**Robotic lawn mower for small gardens**

**Who and why**
- Owners of small gardens who want the lawn kept short without mowing it themselves.
- Sold by a consumer garden brand under its own label and made for it under contract. The brand already sells the boundary wire and the charging station, and both stay as they are.
- Lower middle of the market. Cost matters in every piece, but safety comes first.
- 20,000 a year.

**What it must do**
- Keep up to 500 m² mown in 12 hours of running a day, with at least 95% of the lawn cut every two days.
- Climb slopes of 30% (17°).
- Let the owner set the cutting height by hand, at least from 25 to 50 mm.
- Mow 45 minutes on a charge at 65 W average, from a pack of 25.2 V nominal.
- Sense an obstacle from any side, and go home in rain.

**Limits**
- At most 650 x 450 x 250 mm and 9 kg.
- Carried with one hand, well away from the blades.
- Blades and battery changed with hand screwdrivers.

**Charging station (fixed)**
- Two sprung fingers press upward, 72 mm apart, 71 mm above the ground and 30 mm behind the mower's foremost point.
- Parking error: 10 mm sideways and 5 mm lengthwise, either way.
- Supply limited to 29.4 V and 2.7 A.

**Environment**
- Outdoors all season: sun, rain, wet grass and a garden hose. IP45.

**Safety**
- IEC 60335-2-107, including its tests of access to the blades.
- The blades stand still within 2 s of a stop command, or of lifting the mower at either end.
- A stop control on top that a person can hit without looking.

**Open**
- Layout, materials, processes and suppliers.

**Design reasoning**

## What the lawn and the slope ask for

I size the drive at 9 kg, or 88 N. On 17° the slope takes 88 × 0.29 = 25.5 N and rolling on grass about 0.15 × 88 × 0.96 = 12.7 N, so 38 N in all.

A random path needs no navigation hardware beyond the coils that read the boundary wire, but it must pass over the lawn several times. A 180 mm cut at 20 m/min covers 3.6 m² a minute, or 162 m² in 45 minutes. Those 45 minutes take 65 W × 0.75 h / 25.2 V = 1.93 Ah, which 2.7 A puts back in 43 minutes, so I allow an hour with the taper. Twelve hours then give 1,110 m², or 2.2 passes over 500 m². After two days, 4.4 random passes leave e^-4.4 = 1.2% uncut. About 30% of the time may go on turning and docking before 95% is lost.

The pack has 3 Ah cells that accept 2.7 A, and the mower starts for home after 45 minutes. Cells of 2 Ah cost less, but last only 25.2 V × 2 Ah / 65 W = 0.78 h, or 47 min, when new, with almost nothing left for the way home, and miss the 45 minutes once aged.

## Layout

| Question | Chosen | Rejected, and why |
|---|---|---|
| Steering | Two driven rear wheels at different speeds | A steered front wheel at 60° still turns about a point 318 / tan 60° = 184 mm from the axle's middle, and needs a steering drive. Two driven wheels turn on the spot. |
| Front support | One caster | Two casters add a second fork, stem and wheel. With one, even a centre of mass halfway forward and 120 mm up tips only at about 32°. |
| Cutting height | The cutter slides in the chassis | Raising the nose 77 mm lifts the disc 40 mm but tilts it 14°, which is 44 mm across the cut. |
| Blades | Three small swinging blades | A rigid 70 g bar brings about 9 J to a stone. One 2.4 g blade at 22 m/s brings 0.6 J and folds away. |
| Obstacles | A shell that floats 5 mm | Motor current shows a collision late: at rated torque the wheels push with 2 × 4.5 / 0.0925 = 97 N. |

## Drive

The wheels are 185 mm across. The 38 N need 3.5 N m, or 1.8 N m each. A 42 mm planetary gearmotor gives 4.5 N m rated at 34 rpm, so one wheel could carry the whole climb. Two of them, 106 mm long with encoder, lie on one line with 64 mm between their ends.

Each shaft runs in a 6801 bearing beside the gearbox. The tyre's middle is 25.5 mm outside it. With the whole 88 N on one wheel, the 12 mm shaft sees 88 × 25.5 / 170 = 13 MPa. A 10 mm hexagon takes the torque, and an M5 screw clamps the wheel's socket onto the shaft's end.

## Cutter that rises without opening the box

The blade motor stands in a cup and drives the disc directly: 0.13 N m at 2,900 rpm is 40 W. Each blade pulls at its pivot with 0.0024 × 0.072 × 304² = 16 N. The pivots are shoulder screws in brass inserts.

The cup slides on a 7.8 mm steel rod in two bushes. A fork on a second pin stops it swinging. The height screw stands only 19 mm from the rod, so that the cup doesn't jam. Its 8 mm lead gives 20 to 60 mm in five turns, and eight notches a turn make steps of 1 mm. The detent holds about 4 N × tan 30° × 17 mm = 39 N mm, against 13 N mm from the cutter's weight of about 10 N. An 18:96 gear turns the height dial 338° over the range, so no reading repeats.

The price of one rod is sag. About 0.14 mm of play over 26 mm of bushes becomes 0.9 mm at the far blade tip, 162 mm away. The guard hangs on the same cup, so its gap to the blades doesn't change.

## Keeping hose water out

Everything electrical but the rain studs with their leads and the charging contacts sits in one closed tub. A 3.5 mm sponge cord under the cover is squeezed to 2.4 mm. Most moving parts that pass through get their own seals: lip seals on the wheel shafts, a bellows round the cutter and an O-ring on the height screw. The blade motor's shaft has only a labyrinth and the motor's own bearings. The stop button works a sealed switch from outside.

## Stopping, lifting and bumping

The stop button swings on two arms 88 mm apart, so a push off its centre still works the stem. The switch opens after 2.3 of 3.8 mm. It drops the relay of the drives and a second one that shorts the blade motor through resistors, which also happens when power fails.

The caster drops 8 mm when the nose is lifted, and a magnet on its stem reports it. The shell stands on four springs, with one magnet for lengthwise bumps and one for the flanks. At 0.33 m/s the 5 mm are used up in 15 ms, so a collar round the console's front and sides ends the travel in a head-on or side bump.

The guard's rim reaches 6 mm below the blades. Its slots before and behind the disc are at most 10.4 mm wide, less than a 12 mm finger. At the 60 mm setting that rim is 54 mm above the ground, so the tub also has fixed combs before and behind the disc, which reach down to 36 mm like the side fences. The gaps between their teeth narrow to 10.4 mm or less. The grip is under the tail, more than 220 mm from the blades.

## Materials and processes at 20,000 a year

This volume pays for moulds, and moulding puts bosses, seats and seal channels into few pieces.

| Pieces | Material | Process, and what it asks |
|---|---|---|
| Tub, hatch, wheels, cup guide | PP-GF30 | Injection moulding; slides for the tub's motor ports |
| Cover | ABS | Injection moulding, parted along its skirt |
| Shell, rim, stop button, wheel trims | ASA, for sun | Injection moulding; 2 to 3 mm walls, drafted |
| Top panel; lid | PC-ABS; PC | Injection moulding |
| Motor cup, flanges, disc, caster fork | PA6-GF30 | Injection moulding; the flange's bearing seat is bored |
| Tyres; bellows | TPE; EPDM | Overmoulded; pressed |
| Height screw, dial | Acetal | Injection moulding; two flats on the thread at the parting |
| Blades; centre plate; contacts | 420 stainless; DC01; brass | Blanked; the blades are hardened and ground |
| Blade hub | Aluminium 6061-T6 | Turned, with bore and pilot in one chucking |
| Rod, caster stem and axle | 304 stainless | Made from wire on a header; the grooves for clips follow in a second step |

Motors, bearings, O-rings, lip seals, switches, display and battery are bought.

## Leads, assembly and service

Each motor has one sheathed lead for power and sensors. The blade motor's has a loop for the 40 mm travel. On the main board only the two wheels' plugs are alike.

The tub takes its contacts and rod first, then bellows, guide and cutter from above, the drives from the sides, the caster and the boards. The cover lies beside the tub while its leads are plugged, and goes on with 12 screws. Knob, battery, guard, disc and wheels follow. The shell snaps on last and pulls off for service, with the rain studs' lead to unplug. Six screws open the battery hatch, and one slotted screw frees each blade.

## Check against the brief

| Target | Verdict |
|---|---|
| 500 m², 95% in two days | To be tested: 98.8% by sum, before losses for turning and docking |
| 30% slope | Torque met; grip on wet grass to be tested |
| Height 25 to 50 mm | Met: 20 to 60 mm |
| 45 min at 65 W | Met by sum: 25.2 V × 3 Ah / 65 W = 1.16 h, or 70 min, and 56 min at 80% capacity |
| 65 W average | To be tested |
| Size | Met: about 580 x 395 x 215 mm, within 650 x 450 x 250 mm |
| 9 kg | Met: 8 kg estimated |
| One-hand carrying | Met: grip under the tail, 97 mm wide inside and over 220 mm from the blades |
| Screwdriver service | Met: six screws for the battery, one for each blade |
| Station | Open: 26 x 14 mm contacts cover the parking error, but 8 mm off sideways a finger meets the plastic peg that lies flush in its contact; the pegs must be shortened |
| Obstacles, rain | To be tested; rain bridges two studs 3.4 mm apart. No collar ends the shell's travel in a bump from behind, so a stop for that has to be worked out |
| IP45 | To be tested; if water passes the blade motor's shaft, it needs a lip seal |
| Sun all season | Not shown for the PC-ABS top panel and PC lid: they need UV-stabilised grades that pass a weathering test, or ASA |
| Blades stand in 2 s | About 1.2 s estimated; to be tested |
| Lifting at either end | Missed at the tail: a tail lift is seen only as tilt (step 1) |
| Stop control on top | On top, 128 x 57 mm; hitting it without looking is to be tested. Its crown stands only 2 mm above the panel's edge and the switch opens after 2.3 mm, so it may have to be raised |
| Access to blades | To be tested; the disc is open below, and at 60 mm the guard's rim is 54 mm above the ground, with only the fences and combs reaching down to 36 mm. The other tests of IEC 60335-2-107 are still to be done |
| Cost | Not costed; pieces and moulds have to be priced before release |

The side fences reach down to 36 mm to keep feet out. At higher settings they brush through standing grass, which stays open until step 2.

## Next steps

The release waits for both steps and for the changes and tests named in the table. Step 1 isn't in the model below yet, and comes first, since running blades could hurt someone.

1. Hang both drives so that their wheels drop when the tail is lifted, and let a sensor there stop the blades. The travel and a moving seal at the tub's ports have to be worked out.
2. Try the fixed combs and side fences on a lawn, since they may press long grass down. If they do, their shape must change without letting a foot in.

design.py (build123d, millimetres) builds the pieces and their assembly, and ends with product, the parts list, where each made piece names the folder of its shop programs. Its other words: bodies: what moves as one, the first standing still; joins: how the copies of a body hold; joints: a tree, each at 0 in the pose drawn; stops: copies that meet at the end of a range; loops: pins that close a linkage; couples: gears, screws, belts and cables; followers: pushed along until they touch; rolls: how it runs on the floor; springs: their two ends; cables: drawn only; order: each copy with the way it comes from, and how far; show: about six seconds of the product at work; along: threaded on before the wire is fixed; yearly: how many are made in a year; spec: the ratings, loads, sizes and flows of such a product; turn: leaves its place by turning; drives: what moves each axis; tools: tool points with their payload. Part 1 of 4:

FILE: design.py
"""Robotic lawn mower: two driven wheels, one caster, a three-blade disc and a floating shell.

x runs across the mower, y toward its tail, z up; the origin lies on the ground under the drive axle.
"""

import functools
import math

from build123d import *


WALL, THIN, TUB_WALL = 3, 2.5, 3.5
DRAFT, FINE_DRAFT, SHUT_DRAFT = 1.5, 0.6, 3  # the last where one half of a mould shuts on the other
CORNER_R, THIN_CORNER_R, ROOT_R = 1.5, 1.2, 0.7  # inside corners between walls, between thin walls, and at the roots of ribs and bosses
SLOPE = 3.5  # the tub's rim and the tray under the lid rise toward the tail by this angle
BOSS_D, PILOT_D, CLEAR_D, PILOT_DEPTH = 8, 3.1, 4.3, 11.5  # for 3.9 thread-forming screws
SMALL_BOSS_D, SMALL_PILOT_D, SMALL_CLEAR_D = 6, 2.3, 3.2  # for 2.9 thread-forming screws
PRESS, BEARING_PRESS, PIN_PRESS = 0.1, 0.06, 0.06  # interference in a cored hole, in a bored seat, and of a solid steel pin
O_CORD, O_GROOVE_DEPTH, SEAL_WASHER = 1.5, 1.15, (7.2, 4.1, 1)  # face seals, and the bonded seal under a screw's head

# Shell, top panel and rim: lines round one half, station by station from the nose to the tail.
CREASE = [(0, -398, 141), (45, -391, 142), (86, -373, 144), (120, -345, 146), (146, -309, 149), (165, -268, 152), (179, -224, 156), (189, -178, 161),
          (192, -120, 185), (193, -54, 203), (193, 12, 209), (191, 68, 198), (184, 117, 171), (149, 154, 151), (80, 172, 144), (0, 177, 142)]
PANEL_EDGE = [(0, -363, 174), (35, -358, 175), (67, -345, 176), (94, -322, 179), (115, -291, 183), (132, -250, 187), (145, -196, 192), (155, -130, 198),
              (157, -82, 206), (158, -32, 212), (158, 17, 213), (153, 63, 208), (139, 103, 196), (109, 130, 187), (59, 144, 183), (0, 148, 182)]
OPENING = [(0, -329, 188), (23, -324, 188), (44, -310, 189), (61, -288, 191), (75, -258, 193), (86, -221, 196), (93, -177, 199), (97, -128, 202),
           (96, -82, 205), (90, -41, 207), (80, -8, 209), (66, 17, 211), (51, 33, 212), (35, 42, 213), (18, 46, 213), (0, 47, 213)]
FUNNEL_FOOT = [(0, -311), (19, -307), (36, -295), (51, -275), (63, -248), (72, -213), (78, -172), (81, -127),
               (80, -85), (76, -48), (69, -17), (58, 7), (45, 22), (30, 31), (15, 35), (0, 36)]
CROWN = [1, 1, 1, 1, 1, 1, 1, 1, 0, 0, -1, 0, 2, 4, 5, 5]  # how far the panel bulges between its two edges
KINK = 7  # the station at which the wheel arches begin
SKIRT_DRAFT, SKIRT_FOOT_Z = 3, 86
SKIRT_EDGE = [(-420, 114), (-320, 114), (-230, 109), (-118, 98)]  # (y, z) from the nose to the arch
ARCH_TOP_Z = 200
TAIL_EDGE = (118, 98)  # (y, z) behind the arch
SEAM = 1.2  # gap round the top panel
DECK_DROP, DECK_WALL = (2.8, 5.4), 2.8  # the shell's deck under the panel, at its outer and inner edge
RIM_FLANGE, DECK_BACK = 10, 3.5  # both from the opening outward
PANEL_SCREW_STATIONS, PANEL_SCREW_ACROSS, PANEL_BOSS_DROP, PANEL_CUP_D = (2, 5, 8, 12), 0.38, 16, 13
GUSSET_STATIONS = (1, 3, 4, 7, 13, 14)
RAIN_STUD, RAIN_WELL, RAIN_SEAT_Z = (4.5, 106), (19, 10), 196.5  # two heads 3.4 apart, in a well that holds 1.5 of water
TRAY_Z = 188
TRAY_OPENING = [(35, -256, 22), (51, -197, 60), (51, -64, 10)]  # corners (x, y, radius)
TRAY_COLLAR = 9
BUMP_MAGNET, NOSE_MAGNET = (28, -24, 180), (38, -284, 122.5)  # one for bumps lengthwise, one for bumps on the flanks
MAGNET_D, MAGNET_H, MAGNET_SEAT_D = 6, 3, 6.2

# Lid and stop button, measured in the tray's plane.
LID_FOOT = [(66, -29), (74, -72), (77, -125), (74, -175), (66, -220), (53, -258), (31, -287), (0, -298)]
LID_BEVEL = 35  # degrees from upright
LID_CROWN = dict(y=-125, z=23.5, lengthwise=1900, crosswise=600)
LID_NOSE_Y, LID_GAP, LID_OPEN = -283.2, 0.3, 132.1  # open, it lies on the top panel's edge
LID_PAD, LID_PAD_Y = (15, 2.5), -28.7  # at the foot of its rear wall, facing the stop button
LID_CATCH, CATCH_GAP = (-26, -40), 1  # two magnets hold it shut with 4.5 N
FINGER_Y, FINGER_NOTCH = -94, (38, 15)  # in the lid's right side
HINGE_Y, HINGE_Z, HINGE_R, HINGE_LUG_X = -287, 6.5, 4, 12
HINGE_PIN_D, HINGE_PIN_L, HINGE_PIN_HEAD, HINGE_HOLE_D, HINGE_CLIP = 3, 12, (5, 1), 3.2, (2.3, 6, 0.6)  # clevis pins with E-clips DIN 6799
BRIDGE_L, BRIDGE_OFFSET = 12, 3.4
STOP_FOOT, STOP_FOOT_Z = [(64, -26), (59, -4), (47, 15), (25, 28), (0, 31)], 4
STOP_BEVEL, STOP_BROW = 38, (18, 26)  # the brow starts so high, and rises by this angle
STOP_CROWN = dict(y=-2, z=26.7, lengthwise=260, crosswise=600)
STOP_HINGE_Y, STOP_HINGE_Z, STOP_ARM_X, STOP_ARM_TOP = -55, 8.5, 44, 13.5  # the button swings on two arms under the lid
STOP_GAP, STOP_SWING = 5.5, 3.68  # its skirt lands after 3.8 at the stem, and the switch opens after 2.3
STOP_POST, STOP_POST_D, STOP_POST_Z, STOP_SEAT_Z, STOP_SHOULDER_Z = (24, 4), 7, 180, 189, 204
STOP_GUIDE_D, STOP_GUIDE_BORE, STOP_GUIDE_TOP = 12, 9.6, 191.5  # these centre the springs; the posts swing clear in them
STOP_STEM_Z, STOP_STEM_GAP = 183, 0.8  # the stem over the stop switch

# Chassis.
TUB_PLAN = [(60, -384, 20), (110, -252, 150), (127, -150, 150), (127, 100, 30), (90, 150, 25)]  # corners of the floor (x, y, radius)
FLOOR_Z, FLOOR_R, RIM_Z = 54, 8, 129
NOSE_Z, NOSE_STEP_Y, CHEEK_Z, CHEEK_END_Y = 72, -356, 40, -322
PLATE_SIZE, PLATE_Z, PLATE_T = (62, 26), 89, 2
PLATE_SEAT_Y = -383.9
PLATE_GATE, PLATE_RELIEF = PLATE_SIZE[0] / 2 - 1.5, ((5, 6), 0.7)  # the plate's gate is on its back, over a pocket in the seat
WELL_R, TUNNEL_W, RECESS_R, RECESS_Z = 57, 84, 102, 84  # caster well and disc recess
FENCE_Z, FENCE_SPAN = 36, (70, 83)  # a fence on each side of the disc: its edge, and half its length there and at the floor
FENCE_TEETH, TOOTH_PITCH, TOOTH_SIZE = 12, 7.5, (8, 4)  # a fixed comb before and behind the disc: its teeth, their pitch in degrees, and their depth and thickness
HANDLE_W, HANDLE_Y, HANDLE_Z, HANDLE_R = 104, 176, (66, 92), 12  # the carrying grip under the tail
COLLAR_R, GUIDE_Z, GUIDE_SCREW_R = 54, 104, 63
LIP, SEAL_D, SEAL_ROOM, COVER_TOP = 2.5, 3.5, 2.4, 5.2  # the cover's channel, from the tub's rim
LUG_SPOTS, LUG_OUT, LUG_H = [(1, 0.8), (2, 0.34), (2, 0.84), (4, 0.17)], 8.5, 14.5  # (side of the plan, share of it)
NOSE_SCREWS = [(45, -349, NOSE_Z), (86, -275, FLOOR_Z)]  # within the seal (x, y, z of the floor)
CONTACT, CONTACT_SIZE, CONTACT_R, CONTACT_T, CONTACT_PEG, CONTACT_PEG_D = (36, -369), (26, 14), 4, 1, 8, 2.4
CONTACT_STUD, CONTACT_FLANGE, CONTACT_SPACER = (3, 12), (4.5, 0.8), (5, 3)  # weld stud ISO 13918 M3, and a sleeve that takes the nut's load
CLIPS, CLIP_GAP = [(80, -212), (80, -118)], 5.2
FLOOR_RIB_X, FLOOR_RIB_Y, WALL_RIB_Y, WALL_RIB_X = (35, 70, 100), (-290, -45, -20, 18), (-75, -45, 45, 100), 116
POCKET_Y, POCKET_SIZE, POCKET_Z, PACK_STOP_X = 69, (130, 82), 73.4, 58
PLUG_WINDOW, PLUG_WINDOW_SIZE = (40, 99), (28, 20)  # the battery is unplugged through it
HATCH_SIZE, HATCH_R, HATCH_SCREW_X, HATCH_SCREW_Y, HATCH_GAP = (168, 116), 12, 75, (30, 51), 1.9
GASKET_T, GASKET_INSET, GASKET_NOTCH = 3, 2.6, 8
CELL_D, CELL_L, CELLS = 18.4, 65, 7  # 18650 cells

# Cover and console
CONSOLE_PLAN = [(29, -250, 17), (45, -195, 55), (45, -10, 6)]
CONSOLE_Z, CONSOLE_DRAFT, KNOB_DECK_Z, CONSOLE_STEP_Y = 178, 3, 169, -129
HUMP_PLAN, HUMP_Z = [(17, -358, 12), (27, -272, 10)], 127
PANEL_X, LCD_Y, LCD_SIZE, WINDOW_SIZE, SIGHT_SIZE, WINDOW_R, WINDOW_T = 11, -99, (42, 24), (44, 26), (36, 18), 3, 1
KEY_Y, KEY_PITCH, KEY_D, KEYS, MAT_SIZE = -74, 13, 9, 4, (54, 15)
SWITCH, SWITCH_HOLE_D = (-30.5, -99), 20.2
COVER_RIBS = (18, 45, 72, 112)
STOP_DECK_SIZE, STOP_DECK_Y, STOP_DECK_Z, STOP_SWITCH_D, STOP_SWITCH_TRAVEL = (22, 44), -7, 172, 12, 6
RAIN_SOCKET, RAIN_SOCKET_D, RAIN_SOCKET_SPAN = (-45, 123), 8, (-10, 30)
PANEL_GASKET_T, PANEL_GASKET_ROOM = 1, 0.8  # under the flanges of both switches and the socket
BREATHER, BREATHER_HOLE_D = (45, 128), 10

# Shell posts: (x, y, z of the spring's seat)
POSTS = [(140, -222, 129), (80, 100, 144)]
POST_SPRING_L, POST_SPRING_D, POST_WIRE, POST_SPIGOT_D, POST_SPIGOT_L, POST_NECK_D, POST_NECK_H = 26, 14.4, 2.2, 10.08, 6, 17, 3
POST_PILOT, POST_SCREW_L, STUD_BORE_D = (7.6, 2), 16, 4.8
FOOT_FLANGE, BALL_FLAT = (20, 1.2), 0.8  # the boot stands on the flange; its edge and the flat on the ball's pole take the gates, and touch nothing
COVER_EAR, EAR_GUSSET_PITCH, EAR_GUSSET_X, EAR_GUSSET_H = 14, 23, (108, 147), 30  # each front ear lies on two gussets of the tub
BALL_Z, BALL_D, SOCKET_D, SOCKET_H, FLOAT = 40, 11, 18, 11, 5

# Boards: size, middle, height of the underside, and screw holes about the middle
BOARD_T, BOARD_R = 1.6, 3
MAIN_BOARD = dict(size=(150, 82), at=(0, 72, 88), holes=[(x, y) for x in (-59, 59) for y in (-18, 35)])
DISPLAY_BOARD = dict(size=(58, 110), at=(PANEL_X, -69, 166.9), holes=[(x, y) for x in (-23, 23) for y in (-49.5, 11)])
FRONT_BOARD = dict(size=(96, 50), at=(0, -303.5, 95), holes=[(-24, -3), (24, -3)])
# Plugs: family, ways, middle on the board. Only the two wheels' plugs are alike.
MAIN_PLUGS = {"battery": ("VH", 3, (40, 32)), "switch": ("VH", 4, (22, 32)), "charger": ("VH", 2, (67, 18)), "left wheel": ("XH", 6, (2, -35)), "right wheel": ("XH", 6, (-26, -35)),
              "spindle": ("XH", 8, (30, -35)), "display": ("PH", 8, (-51, -35)), "front": ("PH", 6, (-62, 10)), "rain": ("XH", 2, (-12, 35))}
DISPLAY_PLUG, STOP_PLUG, FRONT_PLUG = ("PH", 8, (0, 22)), ("XH", 2, (-19, 45)), ("PH", 6, (0, 3))
HANGING_PLUG = "battery"  # on the main board's underside
PLUG_SIZES = {"PH": dict(pitch=2, ends=3.9, wide=4.5, high=8), "XH": dict(pitch=2.5, ends=4.9, wide=5.8, high=10), "VH": dict(pitch=3.96, ends=3.9, wide=8.5, high=16)}  # JST
POWER_PIN_D, POWER_PIN_Y = 1.7, 0.55  # holes for the pins of a VH header

# Drive wheels; heights along the axle, from the tyre's inner side.
AXLE_Z = TYRE_R = 92.5
WHEEL_X, WHEEL_W, RING_R, WHEEL_R, CARCASS_R = 150, 38, 78.3, 82.2, 86.5
WEB_Z, HUB_Z, HUB_D, WHEEL_RIBS = (17, 20), (6, 29), 18, 10
HEX_AF, HEX_SOCKET, HEX_FLOOR_Z = 10, (10.05, 9.92), 26  # the socket tightens toward its floor, which the screw clamps on the shaft's end
LUGS, LUG_W, TYRE_SIDE = 18, (10, 6), 18
SPOKES, SPOKE_W, SPOKE_TURN, TRIM_T, TRIM_Z, POCKET_R, POCKET_FLOOR_Z = 5, 24, 16, 2, 40, (25, 69), 30
TAB_W, BARB, SLIT_W, SLIT_Z = 10, 0.6, 2.5, 31
TRIM_FLAT = 0.5  # on its skirt, so that the gate clears the wheel
PRY_NOTCH, PRY_Z = (8, 3.5), 33  # for a screwdriver's blade
PORT_X, PORT_R, PORT_WALL, PORT_SCREW_R = 138, 23, 4, 33
FLANGE_SIZE, FLANGE_T, HOUSING_L = 58, 3.5, 14
GEARBOX_D, GEARBOX_L, DRIVE_MOTOR_D, DRIVE_MOTOR_L, ENCODER_L, GEARBOX_SCREW_R, GEARBOX_PILOT = 42, 44, 38, 52, 10, 17.5, 2.5
WHEEL_BEARING, LIP_SEAL_D, LIP_SEAL_W, SHOULDER_D = (12, 21, 5), 19, 5, 17  # 6801; the shoulder lies between bearing and seal

# Caster.
SWIVEL_Y, TRAIL, CASTER_R, CASTER_W = -338, 20, 31, 44
CASTER_BEARING, CASTER_DROP = (5, 16, 5), 8  # 625
FORK_Z, FORK_ROOF, FORK_GAP, FORK_BOSS_D, BUSH_Z = 69, 3.4, 0.8, 15, (80, 101)
STEM_D, STEM_Z, STEM_GRIP, BUSH_D, BUSH_L = 7.8, (64, 115), (3, 14), 10, 9
AXLE_HEAD, AXLE_HOLE_D, AXLE_SHIM, LIFT_MAGNET_POCKET = (9, 2), 5.2, (10, 5.1, 0.5), (MAGNET_SEAT_D, 2)
STEM_CAP_D, STEM_CAP_Z = 15.2, (95, 120)
STEM_CLIP, AXLE_CLIP, SCREW_CLIP = (6, 12, 0.7), (4, 9, 0.7), (10, 20, 1.2)  # E-clips DIN 6799: groove, outside, thickness

# Cutter; heights of disc, hub, motor, cup and guard from the blades' plane, the others from the ground
SPINDLE_Y, CUT_D, CUT_HEIGHT, CUT_RANGE = -165, 180, 50, (20, 60)
BLADES, BLADE_SIZE, BLADE_T, BLADE_HOLE_D, BLADE_HOLE_PITCH, BLADE_BEVEL = 3, (35, 18), 0.6, 5.7, 18, 20
PIVOT_R = math.sqrt((CUT_D / 2) ** 2 - (BLADE_SIZE[1] / 2) ** 2) - (BLADE_SIZE[0] + BLADE_HOLE_PITCH) / 2
DISC_R, DISC_RIM_Z, DISC_MID_Z, DISC_SCREW_R, CENTRE_PLATE_D, CENTRE_PLATE_T = 75, 1, 6, 10, 32, 1.5
INSERT_D, INSERT_L = 5.6, 6  # the hole for a heat-set insert M4, whose knurl is 6.3 across
BLADE_HUB_D, BLADE_HUB_Z, BLADE_HUB_PILOT_D, BLADE_HUB_PILOT_Z, SET_SCREW_Z, SPINDLE_D = 28, (9, 19), 12, 6.3, 14.5, 8
MOTOR_SHAFT_D, SPINDLE_END_Z, SPINDLE_FLAT_L, SPINDLE_THREAD_L, HUB_WASHER = 10, 6.8, 6, 12, (10, 5.3, 1)
CUP_R, CUP_Z, GUARD_SCREW_R, BLADE_MOTOR_SCREW_R = 36, (20, 102), 30, 19
BLADE_MOTOR_D, BLADE_MOTOR_L, BLADE_MOTOR_PILOT_D, BLADE_MOTOR_RING = 52, 62, 22, 46
GUARD_R, GUARD_HOLE_R, GUARD_SPACER_D, GUARD_TOP_Z, GUARD_EDGE_Z = 97, 24.5, 6.6, 18.8, -6
COMB_SLOTS, COMB_PITCH, COMB_SLOT_W, COMB_TOP_Z = 9, 9, 9.5, 8  # the slots let grass in, and keep a 12 finger out; pitch in degrees
GUIDE_SPAN, GUIDE_PLAY, GUIDE_FLANGE_R = (86, 113), 0.8, 68  # the cup touches the guide only in a knock
ROD_OFFSET, ROD_D, ROD_Z, ROD_BOSS_Z, SLEEVE_D, SLEEVE_L, ARM_W = 72, 7.8, (87, 172), 96.5, 15.4, 24, 32  # the cutter slides on this rod, in two bushes of 8 that close as they are pressed in
PIN_OFFSET, PIN_D, PIN_Z, PIN_BOSS_Z, LEAD_TURN = 44, 6, (108, 163), 118.5, -35  # a fork on this pin keeps it from swinging
BELLOWS_R, BELLOWS_FOLDS, BELLOWS_WALL, BELLOWS_FLANGE_T, BELLOWS_BEAD, BELLOWS_BEAD_R = (42, 51), 4, 1, 1.2, 0.45, (34, 55.5)
SCREW_OFFSET, SCREW_R, SCREW_ROOT_R, LEAD, GROOVE_W, FLANK, THREAD_PLAY, NUT_H = 53, 8, 6, 8, 2.6, 30, 0.25, 12
SCREW_BORE_D, SCREW_COLLAR_R, JOURNAL_D, JOURNAL_FLATS, KNOB_SEAT_Z, SCREW_TOP_Z, SCREW_END_PLAY = 6.4, 9.5, 10, 7, 172.3, 179.5, 0.5
KNOB_R, KNOB_Z, KNOB_FLUTES, DETENTS, DETENT_R, DETENT_BALL_D, DETENT_DEPTH, DETENT_FLOOR_Z = 25, (176, 187), 6, 8, 17, 5, 1.4, 165
DETENT_RAMP = 30  # degrees
GEAR_MODULE, BACKLASH, PINION_TEETH, PINION_H, DIAL_TEETH = 0.8, 0.2, 18, 3, 96  # the dial turns 338 degrees over the range
DIAL_Z, DIAL_SPIGOT_D, DIAL_SPIGOT_Z, DIAL_RING_R, DIAL_WASHER, TICK_STEP = (172.4, 174.8), 6.5, 175.1, 25, (9, 3.2, 0.8), 5

UP = Vector(0, 0, 1)
BASE = (Align.CENTER, Align.CENTER, Align.MIN)
HANGING = (Align.CENTER, Align.CENTER, Align.MAX)
TILT = Rot(SLOPE, 0, 0)
TRAY = Pos(0, 0, TRAY_Z) * TILT
RIM = Pos(0, 0, RIM_Z) * TILT
HINGE = (TRAY * Pos(0, HINGE_Y, HINGE_Z)).position
STOP_HINGE = (TRAY * Pos(0, STOP_HINGE_Y, STOP_HINGE_Z)).position
KNUCKLES = [(side * x, at.Y, at.Z) for x, at in ((HINGE_LUG_X, HINGE), (STOP_ARM_X, STOP_HINGE)) for side in (1, -1)]
BRIDGES = [(x + way * BRIDGE_OFFSET, y, z) for x, y, z in KNUCKLES for way in (1, -1)]
PORTS = [Rot(0, 0, turn) * Pos(PORT_X, 0, AXLE_Z) * Rot(0, 90, 0) for turn in (0, 180)]
NOSE_SEAT = Pos(0, PLATE_SEAT_Y, PLATE_Z) * Rot(90, 0, 0)
KNOB_Y, ROD_Y = SPINDLE_Y - SCREW_OFFSET, SPINDLE_Y - ROD_OFFSET
DIAL_Y = KNOB_Y + GEAR_MODULE * (PINION_TEETH + DIAL_TEETH) / 2
KNOB_RATIO, DIAL_RATIO = -LEAD / 360, -PINION_TEETH / DIAL_TEETH
CONTACT_PAD_Z = NOSE_Z + CONTACT_FLANGE[1] + CONTACT_SPACER[1]
RAIN_FOOT_Z = RAIN_SEAT_Z - THIN
SCREW_Z = (CUT_RANGE[0] + CUP_Z[1] - NUT_H, CUT_RANGE[1] + CUP_Z[1])
SCREW_FOOT_Z = GUIDE_Z + WALL
STOP_SWITCH = (0, STOP_POST[1], STOP_DECK_Z)
TYRE_MID = sum(WEB_Z) / 2


def tan(degrees):
    return math.tan(math.radians(degrees))


def both(*points):
    """The points of one side, and their mirror images."""
    return [(side * x, *rest) for x, *rest in points for side in (1, -1)]


def round_about(radius, count, start=0):
    """Places evenly spaced on a circle, each with its x axis pointing outward."""
    return [Rot(0, 0, start + 360 * k / count) * Pos(radius, 0) for k in range(count)]


def copies(places, shape):
    """One feature at several places or points."""
    return [(place if isinstance(place, Location) else Pos(place)) * shape for place in places]


def tray_z(y):
    return TRAY_Z + y * tan(SLOPE)


def rim_z(y):
    return RIM_Z + y * tan(SLOPE)


def turned(*points):
    """A profile of (radius, z) points, revolved about z; a third number rounds that corner."""
    with BuildPart() as body:
        with BuildSketch(Plane.XZ) as profile:
            Polygon(*[p[:2] for p in points], align=None)
            for r, z, corner in (p for p in points if len(p) == 3):
                fillet(profile.vertices().sort_by_distance((r, z))[0], corner)
        revolve(axis=Axis.Z)
    return body.part


def corners(shape, inside=True, least=35):
    """The inside or the outside edges of a solid at which its faces turn by more than an angle."""
    sides = {}
    for face in shape.faces():
        for edge in face.edges():
            sides.setdefault(edge, []).append((face.normal_at(edge @ 0.5), edge % 0.5))
    pairs = [(edge, *faces) for edge, faces in sides.items() if len(faces) == 2]
    return ShapeList(edge for edge, (a, way), (b, _) in pairs if a.get_angle(b) > least and (a.cross(b).dot(way) < 0) == inside)


def eased(room, radius, above):
    """A body, or the room within a moulding, with its outside edges rounded above a height."""
    return Part() + [solid.fillet(radius, [edge for edge in corners(solid, False) if edge.bounding_box().max.Z > above]) for solid in room.solids()]


def domed(shape, radius):
    """A solid with the edge of its top face rounded."""
    return shape.solid().fillet(radius, shape.edges().group_by(Axis.Z)[-1])


def peg(d, z0, z1, draft=FINE_DRAFT):
    """A round boss or hole, d across at z0, that narrows toward z1 by its draft."""
    return turned((0, z0), (d / 2, z0), (d / 2 - abs(z1 - z0) * tan(draft), z1), (0, z1))


def rooted(d, z0, z1, draft=FINE_DRAFT, radius=ROOT_R):
    """A round boss on a wall at z0, with a rounded root that is sunk 1 into the wall."""
    r, sunk = d / 2, z0 - math.copysign(1, z1 - z0)
    return turned((0, sunk), (r + radius + 0.1, sunk), (r + radius + 0.1, z0), (r, z0, radius), (r - abs(z1 - z0) * tan(draft), z1), (0, z1))


def bore(d, mouth, floor, lead=0.4):
    """A straight hole from z = mouth to z = floor, with a lead-in chamfer."""
    return turned((0, mouth), (d / 2 + lead, mouth), (d / 2, mouth + math.copysign(lead, floor - mouth)), (d / 2, floor), (0, floor))


def pilot(d, mouth, floor, lead=0.4):
    """A cored hole for a thread-forming screw: d across where the screw bites, with draft and a lead-in chamfer."""
    r = d / 2 + 0.05
    return turned((0, mouth), (r + lead, mouth), (r, mouth + math.copysign(lead, floor - mouth)), (r - abs(floor - mouth) * tan(FINE_DRAFT), floor), (0, floor))


def ring_groove(inner, face, way):
    """The groove for an O-ring of a bore, sunk into a face at a height, upward (1) or downward (-1)."""
    r, floor = inner / 2 - 0.1, face + way * O_GROOVE_DEPTH
    return turned((r, face), (r + 2.1, face), (r + 2.1, floor), (r, floor))


def drafted(sketch, z0, z1, draft=DRAFT):
    """A sketch, true to size at z0, extruded to z1 and narrowing by its draft."""
    with BuildPart() as body:
        for face in sketch.faces():
            extrude(Pos(0, 0, z0) * face, amount=abs(z1 - z0), dir=(0, 0, math.copysign(1, z1 - z0)), taper=draft)
    return body.part


def pad(size, radius, grow=0.0):
    """A rectangle with round corners."""
    with BuildSketch() as plan:
        RectangleRounded(size[0] + 2 * grow, size[1] + 2 * grow, radius + grow)
    return plan.sketch


def rib(a, b, z0, z1, thick=2, draft=FINE_DRAFT):
    """A drafted rib between two points in plan, rooted at z0."""
    run = Vector(b) - Vector(a)
    with BuildSketch() as plan:
        with Locations(Vector(a) + run / 2):
            Rectangle(run.length, thick, rotation=math.degrees(math.atan2(run.Y, run.X)))
    return drafted(plan.sketch, z0, z1, draft)


def sideways(points, half_width, plane=Plane.YZ):
    """A side profile, extruded to both sides."""
    with BuildPart() as body:
        with BuildSketch(plane):
            Polygon(*points, align=None)
        extrude(amount=half_width, both=True)
    return body.part


def beneath(place, lift=0.0):
    """All that lies under the xy plane of a place, lifted."""
    return Pos(0, 0, lift) * place * Solid.make_box(1200, 1200, 400, Plane((-600, -600, -400)))


def whole(corners):
    return [*corners, *[(-x, y, r) for x, y, r in corners[::-1]]]


def outline(corners, grow=0.0, flare=lambda y: 0, stretch=1.0):
    """A symmetric plan with round corners, grown all round."""
    run, points = whole(corners), []
    for a, (x, y, r), b in zip(run[-1:] + run, run, run[1:] + run):
        before, after = (Vector(q[1] - p[1], p[0] - q[0]).normalized() for p, q in ((a, (x, y)), ((x, y), b)))
        corner = Vector(x, y) + (before + after) * ((grow + flare(y)) / (1 + before.dot(after)))
        points.append(((corner.X, corner.Y * stretch), r + grow + flare(y)))
    with BuildSketch() as plan:
        Polygon(*[p for p, _ in points], align=None)
        for p, r in points:
            fillet(plan.vertices().sort_by_distance(p)[0], r)
    return plan.sketch


# The shell's curved faces.


def stations(line):
    return [Vector(p) for p in line]


def flip(p):
    return Vector(-p.X, p.Y, p.Z)


def along(line):
    """The direction of a half line at each of its stations."""
    run = [flip(line[1]), *line, flip(line[-2])]
    return [((b - p).normalized() + (p - a).normalized()).normalized() for a, p, b in zip(run, run[1:], run[2:])]


def moved(line, out=0.0, up=0.0):
    """A half line moved outward in plan, and upward."""
    return [p + t.cross(UP).normalized() * out + UP * up for p, t in zip(line, along(line))]


def level(line, z):
    return [Vector(p.X, p.Y, z) for p in line]


def ring(line):
    """The two curves of a whole line: round the nose and round the tail, from arch to arch."""
    front, rear = line[: KINK + 1], line[KINK:]
    runs = [*map(flip, front[:0:-1]), *front], [*rear, *map(flip, rear[-2::-1])]
    return [Edge.make_spline(run, parameters=list(range(len(run)))) for run in runs]


def skinned(*lines, closed=True):
    """A solid lofted from line to line. A tuple of three lines is one bulging face. If not closed, the first and the last line are flat and are capped."""
    borders, faces = [], []
    for item in lines:
        if isinstance(item, tuple):
            rings = [ring(line) for line in item]
            bulge = Shell.make_loft([Wire(curves) for curves in rings])
            borders.append([[bulge.edges().sort_by_distance(curve @ 0.5)[0] for curve in curves] for curves in (rings[0], rings[-1])])
            faces += bulge.faces()
        else:
            borders.append([ring(item)] * 2)
    for before, after in zip(borders, borders[1:] + borders[:closed]):
        faces += [Face.make_surface_from_curves(*(e if e.is_forward else e.reversed() for e in pair)) for pair in zip(before[1], after[0])]
    if not closed:
        faces += [Face(Wire(borders[0][0])), Face(Wire(borders[-1][1]))]
    return Solid(Shell(faces))


def blend(before, line, after, radius):
    """The three lines of a face that rounds the corner at a line, between its two neighbours."""
    arcs = []
    for a, p, b in zip(before, line, after):
        u, v = (a - p).normalized(), (b - p).normalized()
        reach = max(radius / tan(u.get_angle(v) / 2), radius / 2)
        arcs.append((p + u * reach, p + (u + v) * reach / 4, p + v * reach))
    return tuple(map(list, zip(*arcs)))


def panel_line(across, drop=0.0, out=0.0):
    """A line on the top panel, from its outer edge (0) to the opening (1), then moved outward along the panel and sunk by drop (a pair: at 0 and at 1)."""
    edge, opening = stations(PANEL_EDGE), stations(OPENING)
    outer, inner = drop if isinstance(drop, tuple) else (drop, drop)
    line = []
    for e, o, crown, way in zip(edge, opening, CROWN, along(opening if across > 0.5 else edge)):
        t = across - out / (e - o).dot(way.cross(UP).normalized())
        line.append(e + (o - e) * t + UP * (4 * crown * t * (1 - t) - outer - (inner - outer) * t))
    return line


def panel_face(drop, start=0.0, end=0.0):
    """The three lines of a face that follows the top panel, from start inside its edge to end outside the opening."""
    return panel_line(0, drop, -start), panel_line(0.5, drop), panel_line(1, drop, end)


def deck(lower):
    return DECK_DROP[0] + lower, DECK_DROP[1] + lower


def shoulder_lines(depth):
    """Foot of the skirt, crease and top of the shoulder, at a depth under the shell's outside."""
    crease, edge = stations(CREASE), stations(PANEL_EDGE)
    foot, bend, top = [], [], []
    for c, e, way in zip(crease, edge, along(crease)):
        out = way.cross(UP).normalized()
        normal = way.cross(e - c).normalized()
        sink = depth * (1 - normal.dot(out)) / normal.Z
        foot.append(Vector(c.X, c.Y, SKIRT_FOOT_Z) + out * ((c.Z - SKIRT_FOOT_Z) * tan(SKIRT_DRAFT) - depth))
        bend.append(c - out * depth - UP * sink)
        top.append(e + (c - e) * (2 * depth / (c - e).length) - UP * (depth / normal.Z))
    return foot, bend, top


def side_opening(lift=0.0):
    """All that lies under the skirt's edge and in the wheel arches."""
    with BuildPart() as room:
        with BuildSketch(Plane.YZ):
            with BuildLine():
                edge = Spline(*[(y, z + lift) for y, z in SKIRT_EDGE])
                rear = (TAIL_EDGE[0], TAIL_EDGE[1] + lift)
                ThreePointArc(edge @ 1, (0, ARCH_TOP_Z + lift), rear)
                Polyline(rear, (260, rear[1]), (260, 0), (-480, 0), (-480, (edge @ 0).Y), edge @ 0)
            make_face()
        extrude(amount=280, both=True)
    return room.part


@functools.cache
def shell_core():
    """The room under the shell, up to the middle of its wall."""
    foot, bend, top = shoulder_lines(WALL / 2)
    lines = panel_face(deck(DECK_WALL / 2), 0, DECK_BACK - 2)
    return skinned(foot, bend, top, lines, level(moved(lines[-1], -15), 170), closed=False)


@functools.cache
def panel_core():
    """The room under the top panel, up to the middle of its wall."""
    lines = panel_face(THIN / 2)
    return skinned(level(moved(lines[0], 35), 120), moved(lines[0], 25), lines, level(moved(lines[-1], -15), 175), closed=False)


def funnel_foot(out=0.0, sink=0.0):
    return [Vector(p.X, p.Y, tray_z(p.Y) - sink) for p in moved(stations(FUNNEL_FOOT), out)]


def panel_screws():
    """The feet of the top panel's bosses."""
    line = panel_line(PANEL_SCREW_ACROSS, PANEL_BOSS_DROP)
    return both(*[tuple(round(v) for v in line[k]) for k in PANEL_SCREW_STATIONS])


def crowned(y, z, lengthwise, crosswise, sink=0.0):
    """All that lies under a crown that is highest at y, z and falls away on two radii."""
    half, spread = 100, 15
    side = z - sink - crosswise + math.sqrt(crosswise**2 - half**2)
    axis = Axis((0, y, z - lengthwise), (1, 0, 0))
    with BuildPart() as under:
        with BuildSketch(Plane.XZ.offset(-y)):
            with BuildLine():
                arc = RadiusArc((-half, side), (half, side), crosswise)
                Polyline(arc @ 1, (half, -90), (-half, -90), arc @ 0)
            make_face()
        revolve(axis=axis, revolution_arc=2 * spread)
    return under.part.rotate(axis, -spread)


def island(foot, bevel, crown, base, depth=0.0, end_bevel=1.0):
    """The body of lid or stop button: bevelled sides, one straight side and a crown, at a depth under its outside. Deeper bodies reach under the base."""
    half = [Vector(x, y, 0) for x, y in foot]
    run = [*half, *map(flip, half[-2::-1])]
    turn = math.copysign(1, half[-1].Y - half[0].Y)
    inwards = [UP.cross(b - a).normalized() * turn for a, b in zip([run[0], *run], [*run[1:], run[-1]])]
    wires = []
    for rise in (-depth, crown["z"] + 1 - base):
        points = []
        for p, inward in zip(run, inwards):
            lean = tan(bevel) * (end_bevel + (1 - end_bevel) * abs(inward.X))
            q = p + inward * (rise * lean + depth * math.hypot(1, lean))
            points.append(Vector(q.X, p.Y + turn * (rise * tan(5) + depth) if p.Y == half[0].Y else q.Y, base + rise))
        curve = Edge.make_spline(points, parameters=list(range(len(points))))
        wires.append(Wire([curve, Edge.make_line(points[-1], points[0])]))
    return Solid.make_loft(wires, ruled=True) & crowned(**crown, sink=depth)


def lid_body(depth=0.0):
    """The lid, with its nose cut back for the hinge."""
    return island(LID_FOOT, LID_BEVEL, LID_CROWN, LID_GAP, depth) - lid_mouth()


def lid_mouth():
    return sideways([(LID_NOSE_Y - 40, -10), (LID_NOSE_Y - 10 * tan(SHUT_DRAFT), -10), (LID_NOSE_Y + 30 * tan(SHUT_DRAFT), 30), (LID_NOSE_Y - 40, 30)], 80)


def stop_body(depth=0.0):
    brow = Pos(0, STOP_FOOT[0][1], STOP_BROW[0]) * Rot(STOP_BROW[1], 0, 0) * Pos(0, 0, -depth)
    return TILT * (island(STOP_FOOT, STOP_BEVEL, STOP_CROWN, STOP_FOOT_Z, depth, end_bevel=0.3) & beneath(brow))


# Shell.


def make_shell():
    outside, (foot, bend, top), upper = shoulder_lines(0), shoulder_lines(WALL), panel_face(deck(0), 3, DECK_BACK)
    step = blend(outside[-1], panel_line(0, deck(0), -0.1), upper[0], THIN_CORNER_R)
    with BuildPart() as shell:
        add(skinned(*outside, step, upper, panel_face(deck(DECK_WALL), -1.5, DECK_BACK)[::-1], top, blend(top, bend, foot, CORNER_R), foot))
        add(side_opening(), mode=Mode.SUBTRACT)
        # Sockets for the four posts, each with a bead that keeps its grommet in
        r = SOCKET_D / 2
        socket = turned((r + 0.8, 0), (r + 2.2, 0), (r + 2.6, 35), (r - 1.4, 35), (r - 1.1, SOCKET_H), (r - 0.1, SOCKET_H), (r, 1.8), (r - 0.2, 1))
        add([(Pos(x, y, z + BALL_Z - SOCKET_H / 2) * socket) & shell_core() for x, y, z in both(*POSTS)])
        # Cups that take the panel's bosses, and the rounded roots of cups and sockets
        add([(Pos(at) * peg(PANEL_CUP_D, -THIN, 20, -DRAFT)) & shell_core() for at in panel_screws()])
        tubes, roots = [*both(*POSTS), *panel_screws()], corners(shell.part, least=45).filter_by(GeomType.CIRCLE, reverse=True)
        fillet([edge for edge in roots if any(math.dist(tuple(edge @ 0.5)[:2], at[:2]) < r + 4 for at in tubes)], ROOT_R)
        # Gussets between shoulder and deck
        crease, inner = stations(CREASE), panel_line(0.15)
        ends = [[(p.X, p.Y) for p in (crease[k], inner[k])] for k in GUSSET_STATIONS]
        gussets = [rib(*end, crease[k].Z + 10, 210, 1.3, -FINE_DRAFT) & shell_core() for k, end in zip(GUSSET_STATIONS, ends)]
        add([*gussets, *[gusset.mirror(Plane.YZ) for gusset in gussets]])
        with Locations(*[Pos(at) * Rot(0, 0, 90) for at in panel_screws()]):
            add(turned((0, -5), (CLEAR_D / 2, -5), (CLEAR_D / 2, 0), (BOSS_D / 2 + 0.2, 0), (BOSS_D / 2 + 0.8, 22), (0, 22)), mode=Mode.SUBTRACT)
        # Slot for the rain sensor's well and its leads
        with Locations((0, RAIN_STUD[1] - 2)):
            add(drafted(pad((RAIN_WELL[0] + 9, RAIN_WELL[1] + 14), 4), 180, 210, FINE_DRAFT), mode=Mode.SUBTRACT)
    return shell.part


def rain_well(depth=0.0):
    """The well in the top panel, or its wall to a depth."""
    return Pos(0, RAIN_STUD[1]) * drafted(pad(RAIN_WELL, 4, depth), RAIN_SEAT_Z - depth, RAIN_SEAT_Z + 10, -CONSOLE_DRAFT)


def make_top_panel():
    with BuildPart() as panel:
        add(skinned(panel_face(0, SEAM), panel_face(THIN, SEAM)[::-1]))
        # Screw bosses
        boss = peg(BOSS_D - 1, 0, 20, -FINE_DRAFT) - pilot(PILOT_D, 0, PILOT_DEPTH + 1)
        add([(Pos(at) * boss) & panel_core() for at in panel_screws()])
        # The well of the two rain studs
        add(rain_well(THIN) & panel_core())
        add(rain_well(), mode=Mode.SUBTRACT)
        with Locations(*both((*RAIN_STUD, RAIN_SEAT_Z))):
            Cylinder(SMALL_CLEAR_D / 2, 30, mode=Mode.SUBTRACT)
    return panel.part


def hinge_slot():
    """The pin's room under a bridge of the tray, open downward; it widens where the mould's halves shut: under the pin, and across the bridge."""
    r, half, depth = HINGE_PIN_D / 2 + 0.17, WALL / 2 + 0.02, 14
    side = [(r, r), (r + 0.02, -0.5), (r + depth * tan(SHUT_DRAFT), -depth)]
    across = [(half, r), (half + (depth + r) * tan(SHUT_DRAFT), -depth)]
    return sideways([*side, *[(-y, z) for y, z in side[::-1]]], WALL) & sideways([*across, *[(-x, z) for x, z in across[::-1]]], WALL, Plane.XZ)


def magnet_stem(mouth, root):
    """A tube with a magnet's seat in its lower end."""
    seat, floor, draft = MAGNET_SEAT_D / 2, mouth + MAGNET_H, (root - mouth) * tan(FINE_DRAFT)
    return turned((seat + 0.2, mouth), (4.3, mouth), (4.3 + draft, root), (2.6 - draft, root), (2.6, floor), (seat, floor), (seat, mouth + 0.3))


def make_rim():
    lip, under = THIN + 0.02, deck(-0.02)
    with BuildPart() as rim:
        add(skinned(funnel_foot(), panel_line(1, lip, 0.4), panel_line(1, lip, RIM_FLANGE), panel_line(1, under, RIM_FLANGE), panel_line(1, under, 2.2), funnel_foot(1.5, THIN), closed=False))
        fillet(corners(rim.part, least=20), THIN_CORNER_R)
        # The opening for the console, and the collar that limits the shell's float
        root = drafted(outline(TRAY_OPENING, 5), TRAY_Z, 155, FINE_DRAFT) - beneath(TRAY, -THIN)
        collar = ((drafted(outline(TRAY_OPENING, 2.2), TRAY_Z, 155, FINE_DRAFT) + root) & beneath(TRAY, -1)).solid()
        rear = TRAY_OPENING[-1][1]
        add(collar.fillet(THIN_CORNER_R, corners(collar)) - beneath(TRAY, -TRAY_COLLAR) - sideways([(rear - 24, 150), (0, 150), (0, 200), (rear - 4, 200)], 80))
        add(drafted(outline(TRAY_OPENING, -0.4), TRAY_Z + 2, 155, -FINE_DRAFT), mode=Mode.SUBTRACT)
        # The hinges of lid and stop button: a saddle under each lug, a bridge on either side of it, and ribs under the lid's
        half, front = BRIDGE_L / 2, TRAY_OPENING[0][1] - 1
        add([rib((x, y - half), (x, y + half), tray_z(y) - 1, z - HINGE_R - 0.15, 2 * BRIDGE_OFFSET) for x, y, z in KNUCKLES])
        add([rib((x, y - half), (x, y + half), tray_z(y) - 1, z + HINGE_R, WALL) for x, y, z in BRIDGES])
        fillet([edge for edge in corners(rim.part) if abs(edge.center().Z - tray_z(edge.center().Y)) < 0.1], THIN_CORNER_R)
        add([rib((x, FUNNEL_FOOT[1][1]), (x, front), tray_z(front), tray_z(HINGE_Y) - TRAY_COLLAR - THIN, 2.2) & beneath(TRAY, -1) for x, _ in both((HINGE_LUG_X, 0))])
        fillet([edge for edge in corners(rim.part) if edge.center().Y < front and edge.center().Z < tray_z(edge.center().Y) - 1], ROOT_R)
        add(copies(BRIDGES, hinge_slot()), mode=Mode.SUBTRACT)
        # Guides and spring seats of the stop button, and the hole for its stem
        waist, r, hole = tray_z(STOP_POST[1]) - THIN / 2, STOP_GUIDE_D / 2, STOP_GUIDE_BORE / 2
        with Locations(*both(STOP_POST)):
            add(turned((0, STOP_POST_Z), (r - 0.1, STOP_POST_Z), (r, waist), (r + 1.7, waist), (r + 1.6, STOP_SEAT_Z), (r, STOP_SEAT_Z), (r - 0.15, STOP_GUIDE_TOP), (0, STOP_GUIDE_TOP)))
            add(turned((0, STOP_POST_Z), (hole + 0.08, STOP_POST_Z), (hole, waist), (hole + 0.13, STOP_GUIDE_TOP), (0, STOP_GUIDE_TOP)), mode=Mode.SUBTRACT)
        with Locations((*STOP_SWITCH[:2], TRAY_Z)):
            Cylinder(6, 20, mode=Mode.SUBTRACT)
        # Seats of the two collision magnets and of the lid's catch
        with Locations(NOSE_MAGNET[:2]):
            add(magnet_stem(NOSE_MAGNET[2], tray_z(NOSE_MAGNET[1]) - THIN / 2))
        with Locations(BUMP_MAGNET):
            add(peg(9.5, 0, 5, -DRAFT))
            add(bore(MAGNET_SEAT_D, 0, MAGNET_H, 0.3), mode=Mode.SUBTRACT)
        with Locations((TRAY * Pos(LID_CATCH)).position):
            add(peg(9.5, -1, -MAGNET_H - 1.7, DRAFT))
            add(peg(MAGNET_SEAT_D, -MAGNET_H, 1, -DRAFT), mode=Mode.SUBTRACT)
        # The roots of the round bosses under the tray
        fillet([edge for edge in corners(rim.part).filter_by(GeomType.ELLIPSE) if edge.is_closed and edge.arc_center.Z < tray_z(edge.arc_center.Y) - 1], ROOT_R)
    return rim.part


def lid_notches():
    """One in the lid's right side for a finger, and two in its rear wall for the stop button's arms."""
    (width, height), side, rear = FINGER_NOTCH, -max(LID_FOOT)[0], LID_FOOT[0][1]
    finger = Pos(side + 6, FINGER_Y) * drafted(pad((26, width), 3), -1, height + LID_GAP, 5)
    return [finger, *[rib((x, rear - 7), (x, rear + 5), -1, STOP_ARM_TOP + 1, WALL + 4.5, 3) for x, _ in both((STOP_ARM_X, 0))]]


def make_lid():
    with BuildPart() as lid:
        add(lid_body())
        add(eased(island(LID_FOOT, LID_BEVEL, LID_CROWN, LID_GAP, THIN), THIN_CORNER_R, LID_GAP), mode=Mode.SUBTRACT)
        # Hinge lugs
        with BuildSketch(Plane.YZ) as side:
            with Locations((HINGE_Y, HINGE_Z)):
                Circle(HINGE_R)
            Polygon((HINGE_Y, HINGE_Z - HINGE_R), (HINGE_Y + 8, HINGE_Z - HINGE_R), (HINGE_Y + 26, 17.5), *[(LID_NOSE_Y + z * tan(SHUT_DRAFT), z) for z in (15, HINGE_Z + HINGE_R)], (HINGE_Y, HINGE_Z + HINGE_R), align=None)
        lug = extrude(side.sketch, amount=WALL, both=True, mode=Mode.PRIVATE) & rib((0, HINGE_Y - 10), (0, HINGE_Y + 30), 18, 0, WALL + 0.2)
        with Locations(*both((HINGE_LUG_X, 0))):
            add(lug)
        with Locations((0, HINGE_Y, HINGE_Z)):
            Cylinder(HINGE_HOLE_D / 2, 4 * HINGE_LUG_X, rotation=(0, 90, 0), mode=Mode.SUBTRACT)
        # The pad that takes the gate, the catch magnet's stem, and the notches
        add(Pos(0, LID_PAD_Y - 1) * drafted(pad((LID_PAD[0], 2), 0.5), LID_GAP, LID_GAP + LID_PAD[1], FINE_DRAFT))
        add((Pos(LID_CATCH) * magnet_stem(CATCH_GAP, 30)) & lid_body(THIN / 2))
        add(lid_notches(), mode=Mode.SUBTRACT)
    return lid.part


def make_stop_button():
    post_z, shoulder_z, stem_z, r = STOP_POST_Z - TRAY_Z, STOP_SHOULDER_Z - TRAY_Z, STOP_STEM_Z - TRAY_Z, STOP_POST_D / 2
    with BuildPart() as button:
        add(stop_body())
        add([eased(stop_body(THIN), THIN_CORNER_R, STOP_GAP), beneath(TILT, STOP_GAP)], mode=Mode.SUBTRACT)
        # Two arms with an eye for the hinge pin
        root = STOP_FOOT[0][1] + 1.8
        with BuildSketch(Plane.YZ) as side:
            with Locations((STOP_HINGE_Y, STOP_HINGE_Z)):
                Circle(HINGE_R)
            Polygon((STOP_HINGE_Y, STOP_GAP), (root, STOP_GAP), (root, STOP_ARM_TOP), (STOP_HINGE_Y, STOP_HINGE_Z + HINGE_R), align=None)
            with Locations((STOP_HINGE_Y, STOP_HINGE_Z)):
                Circle(HINGE_HOLE_D / 2, mode=Mode.SUBTRACT)
        arm = (TILT * extrude(side.sketch, amount=WALL, both=True, mode=Mode.PRIVATE)) & rib((0, STOP_HINGE_Y - 10), (0, 0), 0, 16, WALL + 0.1)
        add(copies(both((STOP_ARM_X, 0)), arm))
        # Two posts for the washers that end its way up, a ring round each for its spring, and the stem that presses the switch
        post = turned((0, post_z), (r - 0.3, post_z), (r, post_z + 0.5), (r + 0.4, 30), (0, 30)) - pilot(PILOT_D, post_z, 30, 0.3)
        shoulder = turned((5.7, shoulder_z), (7.3, shoulder_z), (7.45, 30), (5.55, 30))
        stem = turned((2.9, stem_z), (4.3, stem_z), (4.7, 30), (2.5, 30))
        room = stop_body(THIN / 2) + Pos(0, 0, 10) * beneath(Location())
        add([part & room for part in [*copies(both(STOP_POST), post), *copies(both(STOP_POST), shoulder), Pos(STOP_SWITCH[:2]) * stem]])
    return button.part


def post_spigot(way):
    """The outline from the end of a spigot, upward (1) or downward (-1), to its neck. Its round thread, which the spring is screwed onto, is drawn plain"""
    r, neck = POST_SPIGOT_D / 2, POST_NECK_D / 2
    return [(x, way * z) for x, z in ((0, POST_SPIGOT_L), (r - 0.6, POST_SPIGOT_L), (r, POST_SPIGOT_L - 1), (r, 0), (neck, -0.05), (neck, -POST_NECK_H))]


def make_post_foot():
    """Foot of a shell post, screwed to the cover; z = 0 is the seat of its spring"""
    with BuildPart() as foot:
        r, top = FOOT_FLANGE[0] / 2, FOOT_FLANGE[1] - POST_NECK_H
        add(turned(*post_spigot(1)[:-1], (POST_NECK_D / 2, top), (r, top - 0.05), (r, -POST_NECK_H), (0, -POST_NECK_H)))
        add([bore(POST_PILOT[0] + 0.2, -POST_NECK_H, POST_PILOT[1] + 0.1 - POST_NECK_H), peg(CLEAR_D, POST_SPIGOT_L, -POST_NECK_H, -FINE_DRAFT)], mode=Mode.SUBTRACT)
    return foot.part


def make_ball_stud():
    """Head of a shell post; z = 0 is the top of its spring"""
    r, neck, ball_z = BALL_D / 2, 3.7, BALL_Z - POST_SPRING_L
    with BuildPart() as stud:
        add(turned(*post_spigot(-1), (neck, POST_NECK_H + 1.5), (neck, ball_z), (0, ball_z)))
        with Locations((0, 0, ball_z)):
            Sphere(r)
        add([peg(STUD_BORE_D, -POST_SPIGOT_L, ball_z + 2), peg(BALL_D, ball_z + r - BALL_FLAT, ball_z + r, 0)], mode=Mode.SUBTRACT)
    return stud.part


def spring(outer, wire, length):
    with BuildPart() as coil:
        Cylinder(outer / 2, length, align=BASE)
        Cylinder(outer / 2 - wire, length, align=BASE, mode=Mode.SUBTRACT)
    return coil.part


DETENT_BALL_Z = KNOB_Z[0] + DETENT_DEPTH - DETENT_BALL_D / 2 / math.cos(math.radians(DETENT_RAMP))
SPRINGS = {  # outside, wire and fitted length
    "post": (POST_SPRING_D, POST_WIRE, POST_SPRING_L),
    "stop": (14, 0.8, STOP_SHOULDER_Z - STOP_SEAT_Z),
    "detent": (4.8, 0.5, DETENT_BALL_Z - 1.6 - DETENT_FLOOR_Z),
}


def make_post_spring():
    return spring(*SPRINGS["post"])


def make_stop_spring():
    return spring(*SPRINGS["stop"])

def make_detent_spring():
    return spring(*SPRINGS["detent"])


# Chassis.


def rim_outline(grow, lift):
    """The tub's outside at its sloping rim, grown and lifted."""
    plan = outline(TUB_PLAN, grow, lambda y: (rim_z(y) - FLOOR_Z) * tan(DRAFT), 1 / math.cos(math.radians(SLOPE)))
    return Pos(0, 0, lift) * RIM * plan.face()


def rim_band(grow, lift, top):
    """A solid on the rim's outline, from lift to top, drafted upward."""
    return Solid.make_loft([rim_outline(grow, lift).outer_wire(), rim_outline(grow - (top - lift) * tan(DRAFT), top).outer_wire()], ruled=True)


def lugs():
    """The cover's screws round the tub: for each the point on the wall and the screw's place."""
    run, spots = whole(TUB_PLAN), []
    for side, share in LUG_SPOTS:
        a, b = Vector(run[side][:2]), Vector(run[side + 1][:2])
        out = (b - a).cross(UP).normalized()
        wall = a + (b - a) * share
        wall += out * (rim_z(wall.Y) - FLOOR_Z) * tan(DRAFT)
        spots += [(wall, wall + out * LUG_OUT), (flip(wall), flip(wall + out * LUG_OUT))]
    return spots


def board_holes(board):
    x, y, z = board["at"]
    return [(x + u, y + v, z) for u, v in board["holes"]]


def comb_teeth():
    """Under the tub, before and behind the disc, as low as the fences."""
    deep, thick = TOOTH_SIZE
    tooth = rib((RECESS_R + 1.5, 0), (RECESS_R + 1.5 + deep, 0), NOSE_Z + 1, FENCE_Z, thick)
    return [Pos(0, SPINDLE_Y) * Rot(0, 0, way + TOOTH_PITCH * (k - (FENCE_TEETH - 1) / 2)) * tooth for way in (90, -90) for k in range(FENCE_TEETH)]


@functools.cache
def tub_hull(depth=0.0):
    """The tub's outside, or the room at a depth within it, with the recesses of its underside."""
    low = CHEEK_Z - 10
    with BuildPart() as hull:
        add(drafted(outline(TUB_PLAN, -depth * (1 - tan(DRAFT))), FLOOR_Z + depth, 150, -DRAFT))
        fillet(hull.edges().group_by(Axis.Z)[0], FLOOR_R - depth)
        if not depth:  # the two cheeks beside the caster, and the two fences beside the disc
            cheek = sideways([(NOSE_STEP_Y - 9, CHEEK_Z), (CHEEK_END_Y - 12, CHEEK_Z), (CHEEK_END_Y + 12, FLOOR_Z + 1), (NOSE_STEP_Y - 9, FLOOR_Z + 1)], 80)
            add(Pos(0, SWIVEL_Y) * rooted(2 * WELL_R + 7.4, FLOOR_Z, low, DRAFT, CORNER_R) & cheek)
            edge, root = FENCE_SPAN
            fence = sideways([(-edge, FENCE_Z), (edge, FENCE_Z), (root, FLOOR_Z + 1), (-root, FLOOR_Z + 1)], 2 * RECESS_R)
            add(Pos(0, SPINDLE_Y) * (rooted(2 * RECESS_R + 9.4, FLOOR_Z, low, DRAFT) & fence))
        # The step under the nose, the caster's well, the tunnel behind it, the disc's recess and the battery's pocket.
        for y, recess in ((NOSE_STEP_Y - 50, drafted(pad((300, 100), 5, depth), NOSE_Z + depth, low, -DRAFT)),
                          (SWIVEL_Y, peg(2 * (WELL_R + depth), NOSE_Z + depth, low, -DRAFT)),
                          ((SWIVEL_Y + SPINDLE_Y) / 2, drafted(pad((TUNNEL_W, SPINDLE_Y - SWIVEL_Y), 5, depth), NOSE_Z + depth, low, -DRAFT)),
                          (SPINDLE_Y, peg(2 * (RECESS_R + depth), RECESS_Z + depth, low, -DRAFT)),
                          (POCKET_Y, drafted(pad(POCKET_SIZE, 2, depth), POCKET_Z + depth, low, -DRAFT))):
            add(Pos(0, y) * domed(recess, CORNER_R + depth), mode=Mode.SUBTRACT)
        if not depth:  # the tub's room later cuts off what stands inside
            add(comb_teeth())
    return hull.part


def tub_room():
    """The tub's inside, with its corners rounded: first those behind the nose, then the others."""
    room = tub_hull(TUB_WALL).solid()
    for behind in (SWIVEL_Y - 10, PLATE_SEAT_Y):
        room = room.fillet(CORNER_R, [edge for edge in corners(room, False) if edge.center().Y > behind and edge.center().Z < RIM_Z])
    return room


def port_bore():
    """The gearmotor's way through the tub's wall."""
    return turned((0, 0), (PORT_R + 0.5, 0), (PORT_R, -0.5), (PORT_R - 0.2, -16), (0, -16))


def plate_seat():
    """The nose plate's recess, with a pocket for its gate at either end."""
    size, depth = PLATE_RELIEF
    return drafted(pad(PLATE_SIZE, 4, 0.15), 0, 5, -DRAFT) + copies(both(((PLATE_SIZE[0] - size[0]) / 2, 0)), drafted(pad(size, 1), -depth, 1, -DRAFT))


def hatch_holes():
    """About the hatch's middle: two on each short side, and one on each long side."""
    near, far = HATCH_SCREW_Y
    return [*both((HATCH_SCREW_X, -near), (HATCH_SCREW_X, near)), (0, -far), (0, far)]


def cover_lug(wall, at):
    """A boss outside the tub's wall, on a web."""
    top = rim_z(at.Y) - LIP
    with BuildPart() as lug:
        add([Pos(at) * peg(BOSS_D, top + 1, top - LUG_H), rib(wall + (wall - at) * 0.2, at, top + 1, top - LUG_H + 1, THIN)])
        add(beneath(RIM, -LIP), mode=Mode.INTERSECT)
        add(Pos(at) * pilot(PILOT_D, top + 0.3, top - PILOT_DEPTH, 0.6), mode=Mode.SUBTRACT)
    return lug.part


def handle():
    """A hood on the tub's tail, open downward, with room for four fingers."""
    low, top = HANDLE_Z
    plan = (HANDLE_W, 54)
    with BuildPart() as hood:
        with Locations((0, HANDLE_Y - plan[1] / 2)):
            add(drafted(pad(plan, HANDLE_R), top + 2, low, FINE_DRAFT))
            add(domed(drafted(pad(plan, HANDLE_R, -TUB_WALL), top - TUB_WALL + 0.5, low - 1, -FINE_DRAFT), CORNER_R), mode=Mode.SUBTRACT)
        fillet(hood.edges().group_by(Axis.Z)[0], 1.2)
        add(beneath(Pos(0, HANDLE_Y, top) * Rot(-DRAFT, 0, 0)), mode=Mode.INTERSECT)
        # The wall that it stands on, and its rounded root
        add(tub_hull() & (Pos(0, TUB_PLAN[-1][1]) * drafted(pad((HANDLE_W + 10, 20), 1), low - 4, top + 5, 0)))
        fillet([edge for edge in corners(hood.part) if edge.center().Y > TUB_PLAN[-1][1]], CORNER_R)
        add(tub_hull(TUB_WALL / 2), mode=Mode.SUBTRACT)
    return hood.part


def ear_gussets():
    """Outside the tub's wall, under the cover's two front ears."""
    (root, tip), post_y = EAR_GUSSET_X, POSTS[0][1]
    top = rim_z(post_y) - LIP
    side = sideways([(root, top + 2), (root, top - EAR_GUSSET_H), (tip + 1, top - 3), (tip + 1, top + 2)], 400, Plane.XZ) & beneath(RIM, -LIP)
    left = [(rib((root, y), (tip, y), top + 2, top - EAR_GUSSET_H, WALL + 0.3) & side) - tub_hull(TUB_WALL / 2) for y in (post_y - EAR_GUSSET_PITCH / 2, post_y + EAR_GUSSET_PITCH / 2)]
    return [*left, *[gusset.mirror(Plane.YZ) for gusset in left]]
